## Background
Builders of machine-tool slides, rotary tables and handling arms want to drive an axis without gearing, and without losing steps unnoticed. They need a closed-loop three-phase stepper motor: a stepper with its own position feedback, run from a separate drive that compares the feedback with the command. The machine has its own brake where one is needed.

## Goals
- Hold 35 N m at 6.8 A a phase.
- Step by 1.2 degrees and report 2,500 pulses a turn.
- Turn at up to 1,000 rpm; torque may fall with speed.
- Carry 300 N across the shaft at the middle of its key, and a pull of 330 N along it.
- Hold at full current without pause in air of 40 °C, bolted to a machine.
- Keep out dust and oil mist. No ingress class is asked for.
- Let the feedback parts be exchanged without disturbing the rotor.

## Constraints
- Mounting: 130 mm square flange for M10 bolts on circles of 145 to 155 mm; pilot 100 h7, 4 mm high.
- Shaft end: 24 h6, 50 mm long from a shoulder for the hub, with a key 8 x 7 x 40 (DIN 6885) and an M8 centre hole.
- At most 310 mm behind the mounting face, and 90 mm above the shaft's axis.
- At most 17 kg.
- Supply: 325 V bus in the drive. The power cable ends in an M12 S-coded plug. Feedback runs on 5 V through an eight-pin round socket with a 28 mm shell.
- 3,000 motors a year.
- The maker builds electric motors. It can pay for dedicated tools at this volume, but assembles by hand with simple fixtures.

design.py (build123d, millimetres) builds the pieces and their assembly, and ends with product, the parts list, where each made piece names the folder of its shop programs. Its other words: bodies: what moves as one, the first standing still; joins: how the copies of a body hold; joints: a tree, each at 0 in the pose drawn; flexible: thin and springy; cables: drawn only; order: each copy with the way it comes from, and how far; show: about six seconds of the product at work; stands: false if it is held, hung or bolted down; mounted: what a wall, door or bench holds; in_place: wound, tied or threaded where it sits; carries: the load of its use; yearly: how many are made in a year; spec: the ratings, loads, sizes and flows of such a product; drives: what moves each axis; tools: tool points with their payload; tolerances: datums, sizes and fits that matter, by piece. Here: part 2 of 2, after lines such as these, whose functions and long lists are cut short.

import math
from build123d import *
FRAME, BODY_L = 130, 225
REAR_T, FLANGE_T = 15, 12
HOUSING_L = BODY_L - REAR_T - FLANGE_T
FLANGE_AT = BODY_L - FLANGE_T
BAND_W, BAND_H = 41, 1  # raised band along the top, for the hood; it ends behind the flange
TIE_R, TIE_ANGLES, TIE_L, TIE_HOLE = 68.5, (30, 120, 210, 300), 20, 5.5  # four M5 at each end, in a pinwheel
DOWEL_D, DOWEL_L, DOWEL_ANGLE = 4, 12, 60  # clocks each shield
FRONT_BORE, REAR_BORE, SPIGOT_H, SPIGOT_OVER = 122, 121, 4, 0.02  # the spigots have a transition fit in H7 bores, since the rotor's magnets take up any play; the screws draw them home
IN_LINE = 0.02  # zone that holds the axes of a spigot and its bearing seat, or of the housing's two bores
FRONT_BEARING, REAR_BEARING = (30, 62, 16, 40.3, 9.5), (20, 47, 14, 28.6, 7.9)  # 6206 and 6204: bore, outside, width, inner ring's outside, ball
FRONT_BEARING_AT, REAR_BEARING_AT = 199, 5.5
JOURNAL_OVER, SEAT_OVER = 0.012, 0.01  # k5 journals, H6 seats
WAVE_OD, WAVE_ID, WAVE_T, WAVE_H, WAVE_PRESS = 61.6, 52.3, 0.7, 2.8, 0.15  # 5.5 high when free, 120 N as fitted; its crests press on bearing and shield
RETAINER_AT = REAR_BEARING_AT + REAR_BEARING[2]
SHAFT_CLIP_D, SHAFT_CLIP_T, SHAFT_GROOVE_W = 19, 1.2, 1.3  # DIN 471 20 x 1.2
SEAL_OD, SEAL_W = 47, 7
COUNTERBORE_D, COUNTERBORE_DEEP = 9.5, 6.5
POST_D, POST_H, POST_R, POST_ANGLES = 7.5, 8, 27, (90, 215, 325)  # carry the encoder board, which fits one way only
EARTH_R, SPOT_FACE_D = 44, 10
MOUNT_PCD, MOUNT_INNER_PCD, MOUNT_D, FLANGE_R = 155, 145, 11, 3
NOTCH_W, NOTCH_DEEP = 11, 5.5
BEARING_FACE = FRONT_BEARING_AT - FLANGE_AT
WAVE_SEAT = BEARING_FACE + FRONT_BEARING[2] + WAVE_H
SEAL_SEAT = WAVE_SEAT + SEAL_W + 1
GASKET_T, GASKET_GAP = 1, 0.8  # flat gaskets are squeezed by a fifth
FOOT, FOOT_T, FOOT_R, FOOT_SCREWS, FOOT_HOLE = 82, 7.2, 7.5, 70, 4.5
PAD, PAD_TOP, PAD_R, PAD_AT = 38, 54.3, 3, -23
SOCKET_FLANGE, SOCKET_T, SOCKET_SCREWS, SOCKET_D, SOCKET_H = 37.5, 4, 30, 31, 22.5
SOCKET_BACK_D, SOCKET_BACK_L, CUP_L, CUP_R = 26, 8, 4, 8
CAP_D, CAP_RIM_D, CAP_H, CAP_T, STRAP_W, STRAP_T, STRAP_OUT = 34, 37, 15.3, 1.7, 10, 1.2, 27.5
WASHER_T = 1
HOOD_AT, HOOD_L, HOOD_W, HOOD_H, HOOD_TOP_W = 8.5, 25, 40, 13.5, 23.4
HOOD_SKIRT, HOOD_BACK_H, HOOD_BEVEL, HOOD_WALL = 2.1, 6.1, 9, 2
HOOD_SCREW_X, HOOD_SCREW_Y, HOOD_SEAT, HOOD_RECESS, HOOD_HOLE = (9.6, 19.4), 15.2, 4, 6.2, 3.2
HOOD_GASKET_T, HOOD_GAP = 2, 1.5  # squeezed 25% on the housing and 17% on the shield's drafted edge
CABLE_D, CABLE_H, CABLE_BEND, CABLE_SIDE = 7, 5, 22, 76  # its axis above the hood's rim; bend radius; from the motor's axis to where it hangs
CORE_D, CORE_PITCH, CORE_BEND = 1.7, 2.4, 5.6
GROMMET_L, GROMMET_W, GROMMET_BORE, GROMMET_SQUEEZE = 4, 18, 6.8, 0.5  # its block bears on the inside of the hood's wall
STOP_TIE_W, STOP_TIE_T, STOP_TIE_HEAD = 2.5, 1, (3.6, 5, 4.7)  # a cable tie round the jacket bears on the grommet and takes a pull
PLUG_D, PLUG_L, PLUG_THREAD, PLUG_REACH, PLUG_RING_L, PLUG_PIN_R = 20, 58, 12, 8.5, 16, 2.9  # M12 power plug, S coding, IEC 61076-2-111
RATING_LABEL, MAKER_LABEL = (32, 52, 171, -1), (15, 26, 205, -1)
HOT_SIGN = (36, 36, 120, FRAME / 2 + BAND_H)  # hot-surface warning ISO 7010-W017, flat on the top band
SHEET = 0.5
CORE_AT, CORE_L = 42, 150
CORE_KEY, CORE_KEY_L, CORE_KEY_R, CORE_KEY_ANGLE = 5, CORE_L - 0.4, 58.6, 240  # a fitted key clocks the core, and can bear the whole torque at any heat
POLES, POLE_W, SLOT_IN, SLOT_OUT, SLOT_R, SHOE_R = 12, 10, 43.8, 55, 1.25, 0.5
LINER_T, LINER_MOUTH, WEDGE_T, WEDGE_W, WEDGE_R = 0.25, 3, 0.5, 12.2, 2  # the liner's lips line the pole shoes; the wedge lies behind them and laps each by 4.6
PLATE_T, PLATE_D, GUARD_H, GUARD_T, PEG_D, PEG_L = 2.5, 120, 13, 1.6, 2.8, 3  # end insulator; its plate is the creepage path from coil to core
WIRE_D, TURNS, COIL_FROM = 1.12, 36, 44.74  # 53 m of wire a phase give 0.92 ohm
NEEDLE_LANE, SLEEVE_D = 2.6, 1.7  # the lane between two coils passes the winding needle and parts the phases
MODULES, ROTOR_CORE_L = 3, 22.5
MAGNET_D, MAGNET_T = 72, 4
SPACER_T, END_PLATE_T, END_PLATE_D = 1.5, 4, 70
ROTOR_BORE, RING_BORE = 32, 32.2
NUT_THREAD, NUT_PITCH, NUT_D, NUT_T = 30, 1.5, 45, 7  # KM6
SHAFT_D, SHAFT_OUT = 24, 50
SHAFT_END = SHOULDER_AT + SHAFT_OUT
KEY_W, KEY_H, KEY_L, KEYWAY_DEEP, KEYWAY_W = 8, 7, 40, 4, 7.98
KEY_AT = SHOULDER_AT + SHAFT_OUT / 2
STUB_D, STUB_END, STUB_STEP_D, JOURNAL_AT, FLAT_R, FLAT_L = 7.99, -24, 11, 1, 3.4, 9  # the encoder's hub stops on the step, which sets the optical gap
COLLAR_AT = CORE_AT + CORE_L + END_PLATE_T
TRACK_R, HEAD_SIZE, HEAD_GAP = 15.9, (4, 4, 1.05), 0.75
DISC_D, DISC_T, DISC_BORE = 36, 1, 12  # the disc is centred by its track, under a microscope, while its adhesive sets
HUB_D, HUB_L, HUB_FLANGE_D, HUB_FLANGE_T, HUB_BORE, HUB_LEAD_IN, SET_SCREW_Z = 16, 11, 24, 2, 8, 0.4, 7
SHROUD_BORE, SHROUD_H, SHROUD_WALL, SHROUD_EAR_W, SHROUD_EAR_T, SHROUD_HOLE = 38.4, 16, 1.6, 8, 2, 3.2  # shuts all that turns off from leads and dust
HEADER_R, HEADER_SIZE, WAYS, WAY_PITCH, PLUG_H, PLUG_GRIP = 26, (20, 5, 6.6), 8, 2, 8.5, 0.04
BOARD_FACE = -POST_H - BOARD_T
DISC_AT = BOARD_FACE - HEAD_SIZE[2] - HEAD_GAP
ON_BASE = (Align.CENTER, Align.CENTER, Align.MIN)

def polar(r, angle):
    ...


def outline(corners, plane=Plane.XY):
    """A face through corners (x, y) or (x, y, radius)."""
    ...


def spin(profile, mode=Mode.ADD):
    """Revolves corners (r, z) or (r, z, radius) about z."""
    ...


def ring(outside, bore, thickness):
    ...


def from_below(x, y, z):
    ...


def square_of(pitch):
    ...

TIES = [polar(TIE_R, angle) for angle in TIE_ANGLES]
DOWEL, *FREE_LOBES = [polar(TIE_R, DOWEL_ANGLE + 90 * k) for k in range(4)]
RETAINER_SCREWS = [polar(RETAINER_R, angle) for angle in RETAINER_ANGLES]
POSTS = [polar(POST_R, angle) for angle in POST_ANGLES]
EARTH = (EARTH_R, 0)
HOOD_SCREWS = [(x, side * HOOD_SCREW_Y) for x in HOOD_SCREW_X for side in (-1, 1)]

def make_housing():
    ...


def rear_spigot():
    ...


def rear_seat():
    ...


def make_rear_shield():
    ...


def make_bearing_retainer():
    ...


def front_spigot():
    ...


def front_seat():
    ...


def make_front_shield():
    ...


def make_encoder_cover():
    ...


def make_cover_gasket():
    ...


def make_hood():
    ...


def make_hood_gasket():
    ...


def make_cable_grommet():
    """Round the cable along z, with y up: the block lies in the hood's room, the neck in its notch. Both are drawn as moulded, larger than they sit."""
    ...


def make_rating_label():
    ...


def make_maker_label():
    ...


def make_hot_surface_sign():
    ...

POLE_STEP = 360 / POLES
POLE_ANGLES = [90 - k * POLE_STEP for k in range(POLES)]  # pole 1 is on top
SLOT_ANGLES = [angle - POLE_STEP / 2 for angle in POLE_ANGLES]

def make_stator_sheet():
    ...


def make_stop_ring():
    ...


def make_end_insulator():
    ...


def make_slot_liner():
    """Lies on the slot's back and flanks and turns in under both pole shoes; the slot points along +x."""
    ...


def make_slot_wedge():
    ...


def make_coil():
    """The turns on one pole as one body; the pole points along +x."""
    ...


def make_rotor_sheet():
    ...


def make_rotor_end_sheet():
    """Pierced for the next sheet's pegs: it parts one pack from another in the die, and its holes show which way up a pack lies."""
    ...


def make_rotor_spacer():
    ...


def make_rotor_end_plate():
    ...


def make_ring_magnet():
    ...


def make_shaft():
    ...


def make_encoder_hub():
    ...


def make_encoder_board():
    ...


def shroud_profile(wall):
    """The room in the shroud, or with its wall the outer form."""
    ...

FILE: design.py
def make_encoder_shroud():
    """A cup over code wheel, read head and shaft end; its rim stands on the board, and the board's screws hold its ears."""
    with BuildPart() as shroud:
        spin(shroud_profile(SHROUD_WALL))
        with BuildSketch():
            for angle in POST_ANGLES:
                with Locations(polar(POST_R - SHROUD_EAR_W / 2, angle)):
                    SlotCenterToCenter(SHROUD_EAR_W, SHROUD_EAR_W, rotation=angle)
        extrude(amount=SHROUD_EAR_T, taper=1)
        spin(shroud_profile(0), Mode.SUBTRACT)
        with Locations(POSTS):
            Hole(SHROUD_HOLE / 2)
    return shroud.part


# ---- Bought parts

WAY_X = [(k - (WAYS - 1) / 2) * WAY_PITCH for k in range(WAYS)]
CUPS = [(x, (-1) ** k * math.sqrt(CUP_R**2 - x**2)) for k, x in enumerate(WAY_X)]


def make_code_disc():
    return ring(DISC_D, DISC_BORE, DISC_T)


def make_read_head():
    with BuildPart() as head:
        Box(*HEAD_SIZE, align=ON_BASE)
    return head.part


def header_room(grip=0):
    length, width, _ = HEADER_SIZE
    with BuildSketch() as room:
        Rectangle(length - 2.4 + grip, width - 1.4 + grip)
        with Locations((0, width / 2)):
            Rectangle(length - 7, width / 2)  # the plug's key
    return room.sketch


def make_board_header():
    with BuildPart() as header:
        Box(*HEADER_SIZE, align=ON_BASE)
        extrude(Plane.XY.offset(2) * header_room(), HEADER_SIZE[2], mode=Mode.SUBTRACT)
    return header.part


def make_board_plug():
    with BuildPart() as plug:
        extrude(Plane.XY.offset(2) * header_room(PLUG_GRIP), PLUG_H - 2)
        Box(*HEADER_SIZE[:2], 2 * PLUG_H, mode=Mode.INTERSECT)
    return plug.part


def make_encoder_socket():
    r, back = SOCKET_D / 2, SOCKET_BACK_D / 2
    with BuildPart() as socket:
        with BuildSketch():
            RectangleRounded(SOCKET_FLANGE, SOCKET_FLANGE, PAD_R)
            with Locations(square_of(SOCKET_SCREWS)):
                Circle(1.65, mode=Mode.SUBTRACT)
        extrude(amount=SOCKET_T)
        spin([(0, -SOCKET_BACK_L), (back, -SOCKET_BACK_L), (back, SOCKET_T), (r, SOCKET_T), (r, SOCKET_H - 0.8), (r - 0.8, SOCKET_H), (back, SOCKET_H), (back, 2 * SOCKET_T), (0, 2 * SOCKET_T)])
        with Locations((0, back, 2 * SOCKET_T)):
            Box(2.5, 2.5, 12, align=ON_BASE)  # the shell's key
        with Locations([(x, y, -SOCKET_BACK_L - CUP_L) for x, y in CUPS]):
            Cylinder(0.9, SOCKET_H + SOCKET_BACK_L, align=ON_BASE)
    return socket.part


def make_socket_cap():
    """The socket's gasket, tether and dust cap, moulded as one."""
    top, edge, rim = SOCKET_H + CAP_T, SOCKET_FLANGE / 2 - 1, CAP_RIM_D / 2
    with BuildPart() as cap:
        with BuildSketch():
            RectangleRounded(SOCKET_FLANGE, SOCKET_FLANGE, PAD_R)
            Circle(SOCKET_BACK_D / 2 + 0.2, mode=Mode.SUBTRACT)
            with Locations(square_of(SOCKET_SCREWS)):
                Circle(1.65, mode=Mode.SUBTRACT)
        extrude(amount=-GASKET_GAP)
        spin([(0, top), (rim, top, 0.5), (rim, SOCKET_H, 0.5), (CAP_D / 2, SOCKET_H), (CAP_D / 2, top - CAP_H, 0.6), (SOCKET_D / 2, top - CAP_H), (SOCKET_D / 2, SOCKET_H), (0, SOCKET_H)])
        out, inner = -STRAP_OUT, STRAP_T - STRAP_OUT
        strap = [(-edge, top), (out, top, 9), (out, -GASKET_GAP, 7), (-edge, -GASKET_GAP), (-edge, 0), (inner, 0, 6.2), (inner, top - STRAP_T, 8), (-edge, top - STRAP_T)]
        extrude(outline(strap, Plane.XZ), STRAP_W / 2, both=True)
    return cap.part


def make_cable_tie():
    with BuildPart() as tie:
        with Locations((0, 0, -STOP_TIE_W / 2)):
            add(ring(CABLE_D + 2 * STOP_TIE_T, CABLE_D, STOP_TIE_W))
        with Locations((CABLE_D / 2 + STOP_TIE_T / 2, 0)):
            Box(*STOP_TIE_HEAD, align=(Align.MIN, Align.CENTER, Align.CENTER))
    return tie.part


def make_motor_plug():
    """From the mouth along z: thread, knurled ring, body and cable gland. The earth pin is the longest. The ring is drawn as part of the body"""
    r, thread, cup, nut = PLUG_D / 2, PLUG_THREAD / 2, PLUG_THREAD / 2 - 1.6, PLUG_L - 10
    with BuildPart() as plug:
        spin([(0, PLUG_REACH), (cup, PLUG_REACH), (cup, 0), (thread, 0, 0.5), (thread, PLUG_REACH), (r, PLUG_REACH, 0.5), (r, PLUG_RING_L), (r - 0.5, PLUG_RING_L),
              (r - 0.5, nut), (r - 1.3, nut), (r - 1.3, PLUG_L, 1), (CABLE_D / 2, PLUG_L), (CABLE_D / 2, nut), (0, nut)])
        with Locations((0, 0, PLUG_REACH)):
            with PolarLocations(r, 24):
                Box(0.7, 0.7, PLUG_RING_L - PLUG_REACH, align=ON_BASE, mode=Mode.SUBTRACT)
        for k, (x, y) in enumerate(square_of(PLUG_PIN_R * math.sqrt(2))):
            with Locations(from_below(x, y, PLUG_REACH)):
                Cylinder(0.75, PLUG_REACH - (2.5 if k else 1), align=ON_BASE)
        with Locations((0, cup, 0)):
            Box(1.2, 1.2, PLUG_REACH, align=ON_BASE)  # the coding key
    return plug.part


def inner_ring(bore, outside, width, shoulder, ball):
    with BuildPart() as inner:
        spin([(bore / 2, 0, 1), (shoulder / 2, 0), (shoulder / 2, width), (bore / 2, width, 1)])
        with Locations((0, 0, width / 2)):
            Torus((bore + outside) / 4, ball / 2 + 0.02, mode=Mode.SUBTRACT)
    return inner.part


def outer_ring(bore, outside, width, shoulder, ball):
    """With its two seals; the row of balls is drawn as a ring"""
    r, lip, rim, seal = outside / 2, shoulder / 2 + 0.05, (bore + outside - shoulder) / 2, 0.8
    with BuildPart() as outer:
        spin([(lip, 0.3), (rim, 0.3), (rim, 0), (r, 0, 1), (r, width, 1), (rim, width), (rim, width - 0.3), (lip, width - 0.3),
              (lip, width - 0.3 - seal), (rim, width - 0.3 - seal), (rim, 0.3 + seal), (lip, 0.3 + seal)])
        with Locations((0, 0, width / 2)):
            Torus((bore + outside) / 4, ball / 2)
    return outer.part


def make_wave_washer():
    wave = (WAVE_H - WAVE_T) / 2 + WAVE_PRESS
    edges = [Edge.make_spline([(*polar(d / 2, a), wave + polar(wave, 3 * a)[0]) for a in range(0, 360, 10)], periodic=True) for d in (WAVE_ID, WAVE_OD)]
    with BuildPart() as washer:
        extrude(Face.make_surface_from_curves(*edges), amount=WAVE_T, dir=(0, 0, 1))
    return washer.part


def make_shaft_circlip():
    inner, lug, width, hole, gap = SHAFT_CLIP_D / 2, 4, 2.6, 2, 3.6
    across = (gap + lug) / 2
    with BuildPart() as clip:
        with BuildSketch() as flat:
            with Locations((0, 0.2 * width)):
                Circle(inner + 0.8 * width)
            with Locations((-across, -0.6 * inner), (across, -0.6 * inner)):
                Rectangle(lug, inner + lug, align=(Align.CENTER, Align.MAX))
            Circle(inner + lug, mode=Mode.INTERSECT)
            Circle(inner, mode=Mode.SUBTRACT)
            Rectangle(gap, inner + 2 * lug, align=(Align.CENTER, Align.MAX), mode=Mode.SUBTRACT)
            fillet(flat.vertices(), 0.15 * width)
            down = math.sqrt((inner + lug - hole) ** 2 - across**2)
            with Locations((-across, -down), (across, -down)):
                Circle(hole / 2, mode=Mode.SUBTRACT)
        extrude(amount=SHAFT_CLIP_T)
    return clip.part


def make_shaft_seal():
    r, h, w = FRONT_BEARING[0] / 2, (SEAL_OD - FRONT_BEARING[0]) / 2, SEAL_W
    case = [(0.93, 0), (1, 0.1), (1, 0.9), (0.93, 1), (0.76, 1), (0.72, 0.95), (0.72, 0.28)]
    lip = [(0.3, 0.28), (0.25, 0.42), (0.3, 0.56), (0.3, 0.76), (0.36, 0.8), (0.36, 0.88), (0.3, 0.95), (0.23, 0.95), (0, 0.72), (0.205, 0.28), (0.22, 0)]
    with BuildPart() as seal:
        with BuildSketch(Plane.XZ):
            add(outline([(r + a * h, b * w) for a, b in case] + [(r + a * w, b * w) for a, b in lip]))
            with Locations((r + 0.34 * w, 0.66 * w)):
                Circle(0.07 * w)  # garter spring
        revolve(axis=Axis.Z)
    return seal.part


def make_lock_nut():
    bore, r = NUT_THREAD / 2, NUT_D / 2
    with BuildPart() as nut:
        spin([(bore, 0), (r, 0), (r, NUT_T - 2), (r - 3.5, NUT_T), (bore, NUT_T)])
        with PolarLocations(r, 4):
            Box(4, 5, NUT_T, align=ON_BASE, mode=Mode.SUBTRACT)
    return nut.part


def make_key():
    with BuildPart() as key:
        with BuildSketch():
            SlotOverall(KEY_L, KEY_W)
        extrude(amount=KEY_H)
        chamfer(key.faces().sort_by(Axis.Z)[0].edges() + key.faces().sort_by(Axis.Z)[-1].edges(), 0.3)
    return key.part


def make_core_key():
    with BuildPart() as key:
        Box(CORE_KEY, CORE_KEY, CORE_KEY_L, align=(Align.MIN, Align.CENTER, Align.MIN))
        chamfer(key.edges().filter_by(Axis.Z), 0.3)
        chamfer(key.edges().filter_by(Axis.X), 1)  # its ends lead into the keyway
    return key.part


def make_dowel():
    r = DOWEL_D / 2
    with BuildPart() as dowel:
        spin([(0, 0), (r - 0.4, 0), (r, 0.4), (r, DOWEL_L - 0.4), (r - 0.4, DOWEL_L), (0, DOWEL_L)])
    return dowel.part


def shank(d, length):
    return [(0, -length), (0.38 * d, -length), (d / 2, 0.12 * d - length), (d / 2, 0)]


def key_socket(top, across_flats, depth):
    with BuildSketch(Plane.XY.offset(top - depth)) as hexagon:
        RegularPolygon(across_flats / 2, 6, major_radius=False)
    extrude(hexagon.sketch, depth, mode=Mode.SUBTRACT)


def cap_screw(d, length):
    r = {4: 3.5, 5: 4.25}[d]
    with BuildPart() as screw:
        spin([*shank(d, length), (r, 0), (r, 0.9 * d), (0.9 * r, d), (0, d)])
        key_socket(d, d - 1, 0.55 * d)
    return screw.part


def make_set_screw():
    with BuildPart() as screw:
        spin([*shank(3, 4), (0, 0)])
        key_socket(0, 1.5, 1.5)
    return screw.part


def pan_screw(d, length):
    r, h = {3: (2.8, 2.4), 4: (4, 3.1)}[d]
    with BuildPart() as screw:
        spin([*shank(d, length), (r, 0), (r, h, 0.55 * h), (0, h)])
        with Locations(Pos(0, 0, h), Location((0, 0, h), (0, 0, 90))):
            Box(d, 0.2 * d, 1.2 * h, mode=Mode.SUBTRACT)
    return screw.part


def spring_washer(outside, section):
    with BuildPart() as washer:
        add(ring(outside, outside - 2 * section, section))
        with Locations(Location((outside / 2, 0, section / 2), (30, 0, 0))):
            Box(outside / 2, 0.12 * section + 0.1, 4 * section, mode=Mode.SUBTRACT)
    return washer.part


TAG_T, TAG_BARREL, TAG_NECK, TAG_ANGLE, EARTH_WASHER_T = 0.75, 3.3, 7, 260, 1.2


def make_earth_tag():
    with BuildPart() as tag:
        with BuildSketch():
            Circle(4)
            Rectangle(TAG_NECK - 0.2, 0.85 * TAG_BARREL, align=(Align.MIN, Align.CENTER))
            Circle(2.15, mode=Mode.SUBTRACT)
        extrude(amount=TAG_T)
        with Locations(Location((TAG_NECK - 0.8, 0, TAG_BARREL / 2), (0, 90, 0))):
            add(ring(TAG_BARREL, TAG_BARREL - 2 * TAG_T, 4.8))
    return tag.part


# ---- Places

AXIS = Pos(0, 0, FRAME / 2) * Plane.YZ.location


def forward(station, x=0, y=0):
    return AXIS * Pos(x, y, station)


def backward(station, x=0, y=0):
    return forward(station, x, y) * Rot(0, 180, 0)


def upward(station, height):
    return forward(station, 0, height) * Rot(-90, 0, 0)


def rotor_stack():
    """From the collar backward: (piece, station of its front face, turned over). Like poles of neighbouring modules face each other."""
    stack, station = [], CORE_AT + CORE_L
    for module in range(MODULES):
        for core in range(2):
            over = (module + core) % 2
            pack = ["Rotor end sheet"] + ["Rotor sheet"] * (PACK_SHEETS - 1)
            stack += [(name, station - k * SHEET, over) for k, name in enumerate(pack[::-1] if over else pack)]
            station -= ROTOR_CORE_L
            if not core or module < MODULES - 1:
                stack.append(("Rotor spacer" if core else "Ring magnet", station, 0))
                station -= SPACER_T if core else MAGNET_T
    return stack


def stacked(piece):
    return [backward(at) if over else forward(at - SHEET) for name, at, over in STACK if name == piece]


STATOR_SHEETS, PACK_SHEETS = round(CORE_L / SHEET), round(ROTOR_CORE_L / SHEET)
STACK = rotor_stack()
HOOD_PLACE = Pos(HOOD_AT, 0, FRAME + BAND_H + HOOD_GAP)
SOCKET_PLACE = upward(PAD_AT, PAD_TOP + GASKET_GAP)
EARTH_PLACE = forward(REAR_T, *EARTH) * Rot(0, 0, TAG_ANGLE)
HEADER_PLACE = backward(BOARD_FACE, 0, -HEADER_R)
SQUEEZE = (GASKET_T - GASKET_GAP) / 2
CABLE_Y, GROMMET_AT = FRAME / 2 + BAND_H + HOOD_GAP + CABLE_H, HOOD_AT + HOOD_L - HOOD_WALL
STOP_TIE_AT = GROMMET_AT - GROMMET_L - STOP_TIE_HEAD[2] / 2
PLUG_AT, PLUG_Y = HOOD_AT + HOOD_L + 3 * CABLE_BEND, (PLUG_D - FRAME) / 2  # where the cable enters it; it lies on the floor

if __name__ == "__main__":
    stator_sheet, rotor_sheet, magnet, spacer, end_plate = make_stator_sheet(), make_rotor_sheet(), make_ring_magnet(), make_rotor_spacer(), make_rotor_end_plate()
    end_sheet, retainer_screw = make_rotor_end_sheet(), cap_screw(4, 25)
    insulator, liner, wedge, coil = make_end_insulator(), make_slot_liner(), make_slot_wedge(), make_coil()
    tie_screw, dowel, socket_washer = cap_screw(5, TIE_L), make_dowel(), spring_washer(5.6, WASHER_T)
    cover_screw, socket_screw, hood_screw, board_screw = cap_screw(4, 16), pan_screw(3, 12), pan_screw(3, 10), pan_screw(3, 10)
    core_middle = CORE_AT + CORE_L / 2
    assembly = Compound(children=[
        forward(REAR_T) * make_housing(),  # Housing-1
        forward(0) * make_rear_shield(),  # Rear shield-1
        forward(FLANGE_AT) * make_front_shield(),  # Front shield-1
        *[backward(COUNTERBORE_DEEP, x, y) * tie_screw for x, y in TIES],  # Shield screw
        *[forward(BODY_L - NOTCH_DEEP, x, y) * tie_screw for x, y in TIES],  # Shield screw
        *[forward(joint - DOWEL_L / 2, *DOWEL) * dowel for joint in (REAR_T, FLANGE_AT)],  # Dowel
        *[forward(CORE_AT + k * SHEET) * stator_sheet for k in range(STATOR_SHEETS)],  # Stator sheet
        *[place * insulator for place in (backward(CORE_AT), forward(CORE_AT + CORE_L))],  # End insulator
        *[forward(CORE_AT - PLATE_T) * Rot(0, 0, angle) * liner for angle in SLOT_ANGLES],  # Slot liner
        *[forward(core_middle) * Rot(0, 0, angle) * coil for angle in POLE_ANGLES],  # Coil
        *[forward(core_middle) * Rot(0, 0, angle) * Location((SLOT_IN + LINER_T, 0, 0), (0, 90, 0)) * wedge for angle in SLOT_ANGLES],  # Slot wedge
        forward(core_middle - CORE_KEY_L / 2) * Rot(0, 0, CORE_KEY_ANGLE) * Pos(CORE_KEY_R, 0, 0) * make_core_key(),  # Core key-1
        forward(CORE_AT + CORE_L + PLATE_T) * make_stop_ring(),  # Stop ring-1
        forward(0) * make_shaft(),  # Shaft-1
        *[place * rotor_sheet for place in stacked("Rotor sheet")],  # Rotor sheet
        *[place * end_sheet for place in stacked("Rotor end sheet")],  # Rotor end sheet
        *[backward(at) * magnet for name, at, _ in STACK if name == "Ring magnet"],  # Ring magnet
        *[backward(at) * spacer for name, at, _ in STACK if name == "Rotor spacer"],  # Rotor spacer
        *[backward(at) * end_plate for at in (COLLAR_AT, CORE_AT)],  # Rotor end plate
        backward(CORE_AT - END_PLATE_T) * make_lock_nut(),  # Lock nut-1
        upward(KEY_AT, SHAFT_D / 2 - KEYWAY_DEEP) * Rot(0, 0, 90) * make_key(),  # Key-1
        forward(FRONT_BEARING_AT) * inner_ring(*FRONT_BEARING),  # Front bearing inner ring-1
        forward(FRONT_BEARING_AT) * outer_ring(*FRONT_BEARING),  # Front bearing outer ring-1
        forward(REAR_BEARING_AT) * inner_ring(*REAR_BEARING),  # Rear bearing inner ring-1
        forward(REAR_BEARING_AT) * outer_ring(*REAR_BEARING),  # Rear bearing outer ring-1
        forward(FLANGE_AT + WAVE_SEAT - WAVE_H - WAVE_PRESS) * make_wave_washer(),  # Wave washer-1
        backward(FLANGE_AT + SEAL_SEAT) * make_shaft_seal(),  # Shaft seal-1
        forward(RETAINER_AT) * make_bearing_retainer(),  # Bearing retainer-1
        *[backward(0, x, y) * retainer_screw for x, y in RETAINER_SCREWS],  # Retainer screw
        backward(REAR_BEARING_AT) * make_shaft_circlip(),  # Shaft circlip-1
        EARTH_PLACE * make_earth_tag(),  # Earth terminal-1
        EARTH_PLACE * Pos(0, 0, TAG_T) * spring_washer(7, EARTH_WASHER_T),  # Earth washer-1
        EARTH_PLACE * Pos(0, 0, TAG_T + EARTH_WASHER_T) * pan_screw(4, 10),  # Earth screw-1
        backward(-POST_H) * make_encoder_board(),  # Encoder board-1
        backward(BOARD_FACE, -TRACK_R, 0) * make_read_head(),  # Read head-1
        HEADER_PLACE * make_board_header(),  # Board header-1
        HEADER_PLACE * make_board_plug(),  # Board plug-1
        backward(BOARD_FACE) * make_encoder_shroud(),  # Encoder shroud-1
        *[backward(BOARD_FACE - SHROUD_EAR_T, x, y) * board_screw for x, y in POSTS],  # Board screw
        backward(DISC_AT) * make_encoder_hub(),  # Encoder hub-1
        backward(DISC_AT) * make_code_disc(),  # Code disc-1
        upward(DISC_AT - SET_SCREW_Z, FLAT_R + 4) * make_set_screw(),  # Set screw-1
        backward(SQUEEZE) * make_cover_gasket(),  # Cover gasket-1
        forward(-GASKET_GAP) * make_encoder_cover(),  # Encoder cover-1
        *[backward(-GASKET_GAP - FOOT_T, x, y) * cover_screw for x, y in square_of(FOOT_SCREWS)],  # Cover screw
        SOCKET_PLACE * make_encoder_socket(),  # Encoder socket-1
        SOCKET_PLACE * make_socket_cap(),  # Socket cap-1
        *[SOCKET_PLACE * Pos(x, y, SOCKET_T) * socket_washer for x, y in square_of(SOCKET_SCREWS)],  # Socket washer
        *[SOCKET_PLACE * Pos(x, y, SOCKET_T + WASHER_T) * socket_screw for x, y in square_of(SOCKET_SCREWS)],  # Socket screw
        HOOD_PLACE * Pos(0, 0, -(HOOD_GASKET_T + HOOD_GAP) / 2) * make_hood_gasket(),  # Hood gasket-1
        HOOD_PLACE * make_hood(),  # Hood-1
        forward(GROMMET_AT, 0, CABLE_Y) * make_cable_grommet(),  # Cable grommet-1
        forward(STOP_TIE_AT, 0, CABLE_Y) * make_cable_tie(),  # Cable tie-1
        backward(PLUG_AT + PLUG_L, CABLE_SIDE, PLUG_Y) * make_motor_plug(),  # Motor plug-1
        *[HOOD_PLACE * Pos(x, y, HOOD_SEAT) * hood_screw for x, y in HOOD_SCREWS],  # Hood screw
        forward(RATING_LABEL[2], -FRAME / 2, RATING_LABEL[3]) * Rot(0, -90, 0) * make_rating_label(),  # Rating label-1
        forward(MAKER_LABEL[2], -FRAME / 2, MAKER_LABEL[3]) * Rot(0, -90, 0) * make_maker_label(),  # Maker label-1
        upward(*HOT_SIGN[2:]) * make_hot_surface_sign(),  # Hot surface sign-1
    ])


# ---- Product


def copies(name, count):
    return [f"{name}-{k + 1}" for k in range(count)]


def world(x, y, z):
    """A point given about the motor's axis, in the product's frame."""
    return [z, x, y + FRAME / 2]


def put(names, way=None, travel=0):
    step = {"put": [names] if isinstance(names, str) else names}
    return {**step, "from": way, "travel": travel} if way else step


def lead(d, finish, points):
    """A wire through (point, direction) pairs given about the motor's axis."""
    return {"d": d, "finish": finish, "through": [["frame", world(*point), [way[2], way[0], way[1]]] for point, way in points]}


def shield_tolerances(joint, spigot, seat):
    """From the height of the joint face, and (r, z) on the spigot and on the bearing's seat; all three are turned in one chucking."""
    on_spigot, on_seat = ([r, 0, z] for r, z in (spigot, seat))
    return {"datums": [[FRAME / 2 - 2, 0, joint], on_spigot],
            "features": [{"at": on_spigot, "size": [-SPIGOT_OVER, SPIGOT_OVER]}, {"at": on_seat, "size": "JS6", "position": IN_LINE}]}


def coil_end(pole, side, height):
    """Where a wire leaves the rear end of a coil, on the side toward the next (1) or the last (-1) pole."""
    angle, r = POLE_ANGLES[pole - 1] - side * 9, 53.5
    return (*polar(r, angle), CORE_AT - PLATE_T - height), (*polar(side, angle - side * 55), 0)


def clockwise(r, angle, station):
    return (*polar(r, angle), station), (*polar(1, angle - 90), 0)


def crossover(first, last, height):
    """Winding wire in its sleeve, laid clockwise behind the insulator's outer guards from one coil to another."""
    start, steps = POLE_ANGLES[first - 1], (last - first) % POLES
    behind = [clockwise(59, start - angle, CORE_AT - PLATE_T - height) for angle in (24, *range(round(1.5 * POLE_STEP), round((steps - 1) * POLE_STEP), 15), steps * POLE_STEP - 24)]
    return lead(SLEEVE_D, "white plastic", [coil_end(first, 1, height), *behind, coil_end(last, -1, height)])


def motor_cable():
    """From the jacket's end behind the cable tie, through the grommet, over the housing's far edge and down to its plug."""
    out, r = HOOD_AT + HOOD_L, CABLE_BEND
    return lead(CABLE_D, "black rubber", [((0, CABLE_Y, JACKET_AT), (0, 0, 1)), ((0, CABLE_Y, out), (0, 0, 1)), ((r, CABLE_Y, out + r), (1, 0, 0)), ((CABLE_SIDE - r, CABLE_Y, out + r), (1, 0, 0)),
                                          ((CABLE_SIDE, CABLE_Y - r, out + r), (0, -1, 0)), ((CABLE_SIDE, PLUG_Y + r, out + r), (0, -1, 0)), ((CABLE_SIDE, PLUG_Y, out + 2 * r), (0, 0, 1)), ((CABLE_SIDE, PLUG_Y, PLUG_AT), (0, 0, 1))])


def power_lead(way, finish, *ends):
    """A core of the motor cable: out of the jacket, and down through the gasket and the housing's slot."""
    x, down = (way - 1.5) * CORE_PITCH, JACKET_AT - CORE_BEND
    start, top = math.copysign(CORE_PITCH / 2, x), CABLE_Y + (CORE_PITCH if way in (0, 3) else -CORE_PITCH) / 2
    bend = ((start + 2 * x) / 3, top - CORE_BEND, down), ((x - start) / 8, -1, 0)
    return lead(CORE_D, finish, [((start, top, JACKET_AT), (0, 0, -1)), bend, ((x, REAR_BORE / 2, down), (0, -1, 0)), *ends])


def earth_loop():
    """Round the inside of the rear shield, past the earth terminal and back into its barrel."""
    z, into = EARTH_END[2], (*polar(-1, TAG_ANGLE), 0)
    return [*[clockwise(54.5, angle, z) for angle in (72, 45, 15, -20)], ((46.3, -22.1, z), (-1, 0, 0)), ((41.1, -16, z), into), (EARTH_END, into)]


def encoder_lead(way, finish):
    """Behind the shroud, with a loop of slack, so that the cover can be lifted off."""
    x, (_, cup), loop = WAY_X[way], CUPS[way], STUB_END - 16
    return lead(1, finish, [((x, -HEADER_R, BOARD_FACE - PLUG_H), (0, 0, -1)), ((x, -HEADER_R + 14, loop), (0, 1, 0)), ((x, 10, loop), (0, 1, 0)),
                            ((x, PAD_TOP + GASKET_GAP - SOCKET_BACK_L - CUP_L, PAD_AT - cup), (0, 1, 0))])


FRONT, BACK, UP, SIDE = [1, 0, 0], [-1, 0, 0], [0, 0, 1], [0, -1, 0]
STATOR, COILS, LINERS, WEDGES = copies("Stator sheet", STATOR_SHEETS), copies("Coil", POLES), copies("Slot liner", POLES), copies("Slot wedge", POLES)
ROTOR = [f"{name}-{sum(other == name for other, _, _ in STACK[:k + 1])}" for k, (name, _, _) in enumerate(STACK)]
ROTOR_SHEETS = [part for part in ROTOR if "sheet" in part]
PACKS = {f"rotor pack {k + 1}": ROTOR_SHEETS[k * PACK_SHEETS:(k + 1) * PACK_SHEETS] for k in range(2 * MODULES)}
ROTOR_RINGS = ["Rotor end plate-1", *[part for part in ROTOR if "sheet" not in part], "Rotor end plate-2"]  # one before and one behind each pack
SHIELD_SCREWS = copies("Shield screw", 2 * len(TIES))
PHASES = ((1, 4, 7, 10), (12, 3, 6, 9), (2, 5, 8, 11))  # U, V, W: four coils in series, from the lead to the star point
COIL_TIP, COIL_R = CORE_AT - PLATE_T - 11.2, 48
JACKET_AT = STOP_TIE_AT - STOP_TIE_HEAD[2] / 2
EARTH_END = (EARTH_R + polar(TAG_NECK + 4, TAG_ANGLE)[0], polar(TAG_NECK + 4, TAG_ANGLE)[1], REAR_T + TAG_BARREL / 2)
GLOSS_BLACK = "#1d1d20 paint"
SOCKET_NAME = "aviation flange socket, 28 mm shell, 8 pins, 5 A, with gasket and tethered dust cap"
# Clearance C3: the stainless shaft outgrows the inner rings as it warms
FRONT_BEARING_NAME = "deep groove ball bearing 6206-2RS C3, 30 x 62 x 16"
REAR_BEARING_NAME = "deep groove ball bearing 6204-2RS C3, 20 x 47 x 14"

product = {
    "name": "Closed-loop three-phase stepper motor, 130 mm frame, 35 N m",
    "yearly": 3000,
    "pieces": {
        "Housing": {"folder": "housing", "material": "aluminium 6063-T6", "finish": GLOSS_BLACK},
        "Rear shield": {"folder": "rear_shield", "material": "aluminium A380", "finish": GLOSS_BLACK},
        "Front shield": {"folder": "front_shield", "material": "aluminium A380", "finish": GLOSS_BLACK},
        "Encoder cover": {"folder": "encoder_cover", "material": "aluminium A380", "finish": GLOSS_BLACK},
        "Hood": {"folder": "hood", "material": "PA6-GF30 V0", "finish": "#2a2a2c plastic"},
        "Stator sheet": {"folder": "stator_sheet", "material": "electrical steel M400-50A", "finish": "steel"},
        "End insulator": {"folder": "end_insulator", "material": "PA6-GF30 V0", "finish": "white plastic"},
        "Slot liner": {"folder": "slot_liner", "material": "PET", "finish": "#e8e2c8 plastic", "flexible": True},  # film of 0.25 mm
        "Slot wedge": {"folder": "slot_wedge", "material": "PET", "finish": "#e8e2c8 plastic"},
        "Stop ring": {"folder": "stop_ring", "material": "aluminium 6063-T6", "finish": "aluminium"},
        "Bearing retainer": {"folder": "bearing_retainer", "material": "mild steel S235", "finish": "zinc steel"},
        "Shaft": {"folder": "shaft", "material": "stainless steel 303", "finish": "stainless steel"},
        "Rotor sheet": {"folder": "rotor_sheet", "material": "electrical steel M400-50A", "finish": "steel"},
        "Rotor end sheet": {"folder": "rotor_end_sheet", "material": "electrical steel M400-50A", "finish": "steel"},
        "Rotor spacer": {"folder": "rotor_spacer", "material": "aluminium 5052-H32", "finish": "aluminium"},
        "Rotor end plate": {"folder": "rotor_end_plate", "material": "aluminium 5052-H32", "finish": "aluminium"},
        "Encoder hub": {"folder": "encoder_hub", "material": "aluminium 6061-T6", "finish": "aluminium"},
        "Encoder board": {"folder": "encoder_board", "material": "FR4", "finish": "green plastic"},
        "Encoder shroud": {"folder": "encoder_shroud", "material": "PA6-GF30 V0", "finish": "black plastic"},
        "Cable grommet": {"folder": "cable_grommet", "material": "rubber NBR", "finish": "black rubber"},
        "Cover gasket": {"folder": "cover_gasket", "material": "rubber NBR", "finish": "black rubber"},
        "Hood gasket": {"folder": "hood_gasket", "material": "rubber NBR", "finish": "black rubber"},
        "Rating label": {"folder": "rating_label", "material": "PET", "finish": "white plastic"},
        "Maker label": {"folder": "maker_label", "material": "PET", "finish": "white plastic"},
        "Hot surface sign": {"folder": "hot_surface_sign", "material": "PET", "finish": "yellow plastic"},
        "Coil": {"bought": f"enamelled copper winding wire {WIRE_D} mm, class F, 6.8 A, {TURNS} turns wound on the pole", "material": "copper", "finish": "copper", "grams": 116},  # the turns are drawn as one body
        "Ring magnet": {"bought": f"ring magnet {MAGNET_D} x {RING_BORE} x {MAGNET_T}, neodymium N35SH, axially oriented, supplied unmagnetised", "material": "neodymium", "finish": "nickel", "grams": 98},
        "Lock nut": {"bought": "slotted lock nut KM6, M30x1.5", "material": "steel", "finish": "blackened steel", "grams": 43,
                     "threads": [{"male": False, "d": NUT_THREAD, "pitch": NUT_PITCH, "from": [0, 0, 0], "to": [0, 0, NUT_T]}]},
        "Key": {"bought": "parallel key DIN6885 A 8 x 7 x 40, steel C45", "material": "steel C45", "finish": "bright steel", "grams": 16.8},
        "Core key": {"bought": f"key steel DIN 6880 {CORE_KEY} x {CORE_KEY}, cut to {CORE_KEY_L} and chamfered, steel C45", "material": "steel C45", "finish": "bright steel", "grams": 29},
        "Front bearing inner ring": {"bought": FRONT_BEARING_NAME, "material": "bearing steel 100Cr6", "finish": "bright steel", "grams": 58},
        "Front bearing outer ring": {"bought": FRONT_BEARING_NAME, "material": "bearing steel 100Cr6", "finish": "bright steel", "grams": 142},
        "Rear bearing inner ring": {"bought": REAR_BEARING_NAME, "material": "bearing steel 100Cr6", "finish": "bright steel", "grams": 31},
        "Rear bearing outer ring": {"bought": REAR_BEARING_NAME, "material": "bearing steel 100Cr6", "finish": "bright steel", "grams": 75},
        "Wave washer": {"bought": "wave spring washer for bearing 6206, 61.6 x 52.3 x 0.7, 120 N", "material": "spring steel", "finish": "bright steel", "grams": 4.6, "flexible": True},
        "Shaft seal": {"bought": "rotary shaft seal 30 x 47 x 7, type A, fkm, 200 C", "material": "rubber FKM", "finish": "black rubber", "grams": 15.8},
        "Shaft circlip": {"bought": "shaft circlip DIN 471 20 x 1.2, groove 19 x 1.3", "material": "spring steel", "finish": "blackened spring steel", "grams": 1.3},
        "Code disc": {"bought": "reflective encoder code disc 36 x 12 x 1, 1250 lines", "material": "glass", "finish": "chrome", "grams": 2.3},
        "Read head": {"bought": "reflective optical encoder chip AEDR-9830A, 5 V, channels A, B and index, rated to 125 C", "material": "plastic", "finish": "black plastic", "grams": 0.1},
        "Board header": {"bought": "board header, PH pattern, 8 pins, 100 V, 2 A, rated to 125 C", "material": "PA9T", "finish": "white plastic", "grams": 0.7},

        "Board plug": {"bought": "crimp plug, PH pattern, 8 pins, 100 V, 2 A, rated to 125 C", "material": "PA9T", "finish": "white plastic", "grams": 0.5},
        "Encoder socket": {"bought": SOCKET_NAME, "material": "zinc", "finish": GLOSS_BLACK, "grams": 55},
        "Socket cap": {"bought": SOCKET_NAME, "material": "rubber", "finish": "black rubber", "grams": 6},
        "Motor plug": {"bought": "circular cable plug M12 S, 3 pins and leading earth, screw lock, straight, 630 V, 12 A, IP67", "material": "PA66", "finish": "black plastic", "grams": 25},
        "Cable tie": {"bought": "cable tie 2.5 x 100, heat-stabilised nylon, 80 N", "material": "PA66", "finish": "black plastic", "grams": 0.3, "flexible": True},
        "Earth terminal": {"bought": "bare crimp ring terminal M4, 0.5-1.5 mm2", "material": "copper, tinned", "finish": "tin", "grams": 0.6},
        "Earth washer": {"bought": "spring lock washer M4, DIN 7980, square section, 4.1 x 7 x 1.2", "material": "zinc steel", "finish": "zinc steel", "grams": 0.2},
        "Socket washer": {"bought": "spring lock washer M3, DIN 7980, square section, 3.1 x 5.6 x 1", "material": "zinc steel", "finish": "zinc steel", "grams": 0.1},
        "Dowel": {"bought": "ISO2338 4x12"},
        # Every screw but those on spring washers is set with threadlocker, and the shields' joint faces get liquid sealant; neither is drawn or listed
        "Shield screw": {"bought": "ISO4762 M5x20", "finish": "blackened steel"},
        "Cover screw": {"bought": "ISO4762 M4x16", "finish": "blackened steel"},
        "Retainer screw": {"bought": "ISO4762 M4x25", "finish": "blackened steel"},
        "Hood screw": {"bought": "ISO7045 M3x10", "finish": "blackened steel"},
        "Socket screw": {"bought": "ISO7045 M3x12", "finish": "zinc steel"},
        "Board screw": {"bought": "ISO7045 M3x10", "finish": "zinc steel"},
        "Earth screw": {"bought": "ISO7045 M4x10", "finish": "zinc steel"},
        "Set screw": {"bought": "ISO4026 M3x4"},
    },
    "bodies": {
        "frame": ["Housing-1"],
        "rotor": ["Shaft-1", *ROTOR, *copies("Rotor end plate", 2), "Lock nut-1", "Key-1", "Front bearing inner ring-1", "Rear bearing inner ring-1", "Shaft circlip-1", "Encoder hub-1", "Code disc-1", "Set screw-1"],
    },
    "joins": [
        *[[a, b, "glue"] for pack in (STATOR, *PACKS.values()) for a, b in zip(pack, pack[1:])],  # the pegs hold a stack together from the die on; the resin that it is later dipped in bonds the faces
        *[[sheet, other, "glue"] for k, pack in enumerate(PACKS.values()) for sheet, other in ((pack[0], ROTOR_RINGS[k]), (pack[-1], ROTOR_RINGS[k + 1]))],
        *[[pack[0], "Shaft-1", "glue"] for pack in PACKS.values()],
        ["Lock nut-1", "Rotor end plate-2", "glue"],  # the nut is locked with adhesive in its thread as well
        *[[sheet, "Housing-1", "press"] for sheet in STATOR[::10]],
        ["Core key-1", "Housing-1", "glue"], ["Stop ring-1", "Housing-1", "press"],
        *[[coil, "End insulator-1", "glue"] for coil in COILS],  # varnish bonds coils, films, insulators and core wherever they touch
        *[[film, coil, "glue"] for films in (LINERS, WEDGES) for film, coil in zip(films, COILS)],
        ["End insulator-1", STATOR[0], "glue"], ["End insulator-2", STATOR[-1], "glue"],
        *[[dowel, "Housing-1", "press"] for dowel in copies("Dowel", 2)],
        ["Front bearing inner ring-1", "Shaft-1", "press"], ["Rear bearing inner ring-1", "Shaft-1", "press"], ["Key-1", "Shaft-1", "press"],
        ["Shaft seal-1", "Front shield-1", "press"], ["Shaft circlip-1", "Shaft-1", "snap"],
        ["Code disc-1", "Encoder hub-1", "glue"], ["Read head-1", "Encoder board-1", "solder"], ["Board header-1", "Encoder board-1", "solder"],
        ["Board plug-1", "Board header-1", "press"],  # a friction lock that a hand pulls out again
        ["Cable grommet-1", "Hood-1", "clamp"],  # the hood's four screws squeeze it round the cable
        ["Rating label-1", "Housing-1", "glue"], ["Maker label-1", "Housing-1", "glue"], ["Hot surface sign-1", "Housing-1", "glue"],
    ],
    "tolerances": {  # the fits that centre the rotor in its air gap, on the sizes as drawn
        "Housing": {"datums": [[FRAME / 2 - 2, 0, 0], [FRONT_BORE / 2, 0, HOUSING_L / 2]],
                    "features": [{"at": [FRONT_BORE / 2, 0, HOUSING_L / 2], "size": "H7"}, {"at": [REAR_BORE / 2, 0, SPIGOT_H], "size": "H7", "position": IN_LINE}]},
        "Rear shield": shield_tolerances(REAR_T, (rear_spigot()[-1][0], REAR_T + SPIGOT_H / 2), (rear_seat()[1][0], REAR_BEARING_AT + REAR_BEARING[2] / 2)),
        "Front shield": shield_tolerances(0, (front_spigot()[-1][0], -SPIGOT_H / 2), (front_seat()[1][0], BEARING_FACE + FRONT_BEARING[2] / 2)),
        "Shaft": {"features": [{"at": [(bore + JOURNAL_OVER) / 2, 0, at + width / 2], "size": "h5"} for (bore, _, width, *_), at in ((FRONT_BEARING, FRONT_BEARING_AT), (REAR_BEARING, REAR_BEARING_AT))]},
    },
    "joints": [{"name": "shaft", "type": "hinge", "on": "frame", "moves": "rotor", "at": world(0, 0, BODY_L), "axis": FRONT}],
    "drives": [{"joint": "shaft", "by": ["Coil-1", "Ring magnet-1"], "rated": 35, "peak": 35, "speed": 6000, "brake": False}],  # all twelve coils and three magnets drive; 35 N m is the holding torque, which falls with speed
    "tools": [{"on": "Shaft-1", "at": world(0, 0, KEY_AT), "payload_kg": 30}],
    # Motor rail: from the external drive's 325 V bus, three phases of 6.8 A, through the motor plug (U, V, W, earth; 12 A) and the motor cable (4 x 1 mm2, FEP cores in a silicone jacket, 180 C) to coils 1, 12 and 2.
    # The cores are crimped to the coils' ends, sleeved and laced down. Crossovers join four coils to a phase; coils 9, 10 and 11 meet in the star point.
    # The earth core has its own screw on the rear shield, and a loop that lets the shield swing aside.
    # Encoder rail: 5 V, 0.15 A from the drive, through the encoder socket and eight FEP leads (5 V, 0 V, pairs A, B, Z) to the board's header; the read head feeds an RS-422 driver.
    # There is no brake or fan. Fuses and overcurrent trip are the drive's. The stop button is the machine's: it opens the drive's mains contactor.
    "cables": [
        motor_cable(),
        power_lead(0, "blue plastic", ((*polar(COIL_R, POLE_ANGLES[11]), COIL_TIP), (0, 0, 1))),
        power_lead(1, "brown plastic", ((-CORE_PITCH / 2, COIL_R, COIL_TIP), (0, 0, 1))),
        power_lead(2, "black plastic", ((*polar(COIL_R, POLE_ANGLES[1]), COIL_TIP), (0, 0, 1))),
        power_lead(3, "#9acd32 plastic", *earth_loop()),
        *[crossover(a, b, 2.5 + 2.5 * k) for k, phase in enumerate(PHASES) for a, b in zip(phase, phase[1:])],
        *[lead(WIRE_D, "copper", [((*polar(COIL_R, POLE_ANGLES[pole - 1]), COIL_TIP), (0, 0, -1)), ((*polar(COIL_R, POLE_ANGLES[9] + side * POLE_STEP / 2), COIL_TIP - 7), (*polar(1, POLE_ANGLES[9] + side * (POLE_STEP / 2 - 90)), 0)),
                                  ((*polar(COIL_R, POLE_ANGLES[9]), COIL_TIP), (0, 0, 1))]) for pole, side in ((9, 1), (11, -1))],
        *[encoder_lead(k, f"{colour} plastic") for k, colour in enumerate(("red", "black", "green", "yellow", "blue", "white", "orange", "grey"))],
    ],
    "order": [
        {"group": "stator", "steps": [  # the die stacks the core; the motor cable, with its gasket, grommet and tie threaded on, is joined to the winding before it is varnished
            put(STATOR[0]), *[put(sheet, FRONT, 5) for sheet in STATOR[1:]],
            put("End insulator-1", BACK, 10), put("End insulator-2", FRONT, 10), put(LINERS, FRONT, 175),
            {"put": COILS, "in_place": "wound"}, put(WEDGES, FRONT, 175), put("Core key-1", [0, *polar(1, CORE_KEY_ANGLE)], 10)]},
        *[{"group": name, "steps": [put(pack[0]), *[put(sheet, BACK, 5) for sheet in pack[1:]]]} for name, pack in PACKS.items()],  # these too leave the die as packs
        {"group": "rotor", "steps": [  # a comb lines the teeth up while the adhesive sets; the rotor is ground, balanced and washed, and only then magnetised, one module at a time
            put("Shaft-1"), put(ROTOR_RINGS[0], BACK, 225), *[put(part, BACK, 225) for name, other in zip(PACKS, ROTOR_RINGS[1:]) for part in (f"@{name}", other)], put("Lock nut-1", BACK, 70),
            put(["Front bearing inner ring-1", "Front bearing outer ring-1"], FRONT, 85),
            put("Bearing retainer-1", BACK, 50), put(["Rear bearing inner ring-1", "Rear bearing outer ring-1"], BACK, 50), put("Shaft circlip-1", BACK, 35)]},
        {"group": "rear end", "steps": [put("Rear shield-1"), put("Earth terminal-1", FRONT, 15), put("Earth washer-1", FRONT, 15), put("Earth screw-1", FRONT, 20)]},
        {"group": "front end", "steps": [put("Front shield-1"), put("Shaft seal-1", BACK, 30), put("Wave washer-1", BACK, 25)]},
        {"group": "board", "steps": [put("Encoder board-1"), put(["Read head-1", "Board header-1"], BACK, 10)]},
        {"group": "code wheel", "steps": [put("Encoder hub-1"), put("Code disc-1", FRONT, 5)]},
        {"group": "cover", "steps": [  # the socket comes with its leads and the board's plug, which goes in just before the cover closes
            put("Encoder cover-1"), put(["Encoder socket-1", "Socket cap-1"], UP, 20), put(copies("Socket washer", 4), UP, 25), put(copies("Socket screw", 4), UP, 35)]},
        put("Housing-1"), put("@stator", FRONT, 195), put("Stop ring-1", FRONT, 25), put("Dowel-1", BACK, 10), put("Dowel-2", FRONT, 10),
        put("@rear end", BACK, 20), put(SHIELD_SCREWS[:4], BACK, 30),  # the cable's cores are first laid into the housing's slot from its open end
        put("@rotor", FRONT, 250),  # between two centres, the rear one through the shield, which hold it off the bore; a guide stud leads the retainer to its holes
        put("@front end", FRONT, 85), put(SHIELD_SCREWS[4:], FRONT, 30), put(copies("Retainer screw", 3), BACK, 30),
        put("@board", BACK, 20), put("@code wheel", BACK, 15), put("Set screw-1", UP, 10), put("Encoder shroud-1", BACK, 20), put(copies("Board screw", 3), BACK, 20), put("Board plug-1", BACK, 15),
        put("Cover gasket-1", BACK, 30), put("@cover", BACK, 30), put(copies("Cover screw", 4), BACK, 55),
        put("Hood gasket-1", UP, 10), put("Cable grommet-1", UP, 15), put("Cable tie-1", UP, 15), put("Hood-1", UP, 15), put(copies("Hood screw", 4), UP, 25), put("Motor plug-1", UP, 25),
        put("Key-1", UP, 10), put(["Rating label-1", "Maker label-1"], SIDE, 5), put("Hot surface sign-1", UP, 5),
    ],
    "show": [{"move": {"shaft": 90}, "seconds": 0.8}, {"move": {"shaft": 180}, "seconds": 0.8}, {"move": {"shaft": 900}, "seconds": 2.4, "steady": True}, {"move": {"shaft": 0}, "seconds": 2}],
    "carries": [{"on": ["Shaft-1"], "newtons": 300}],
    "stands": False,
    "mounted": ["Front shield-1"],  # in use it is bolted to the machine by its flange
    "spec": {
        "grams": 14940, "volts": 230,
        "mates": [["Front shield-1", f"PCD {MOUNT_PCD}"]],
        "loads": [{"joint": "shaft", "newton_metres": 35}, {"on": "Shaft-1", "newtons": 330, "way": FRONT, "at": world(0, 0, SHAFT_END)}],
    },
}
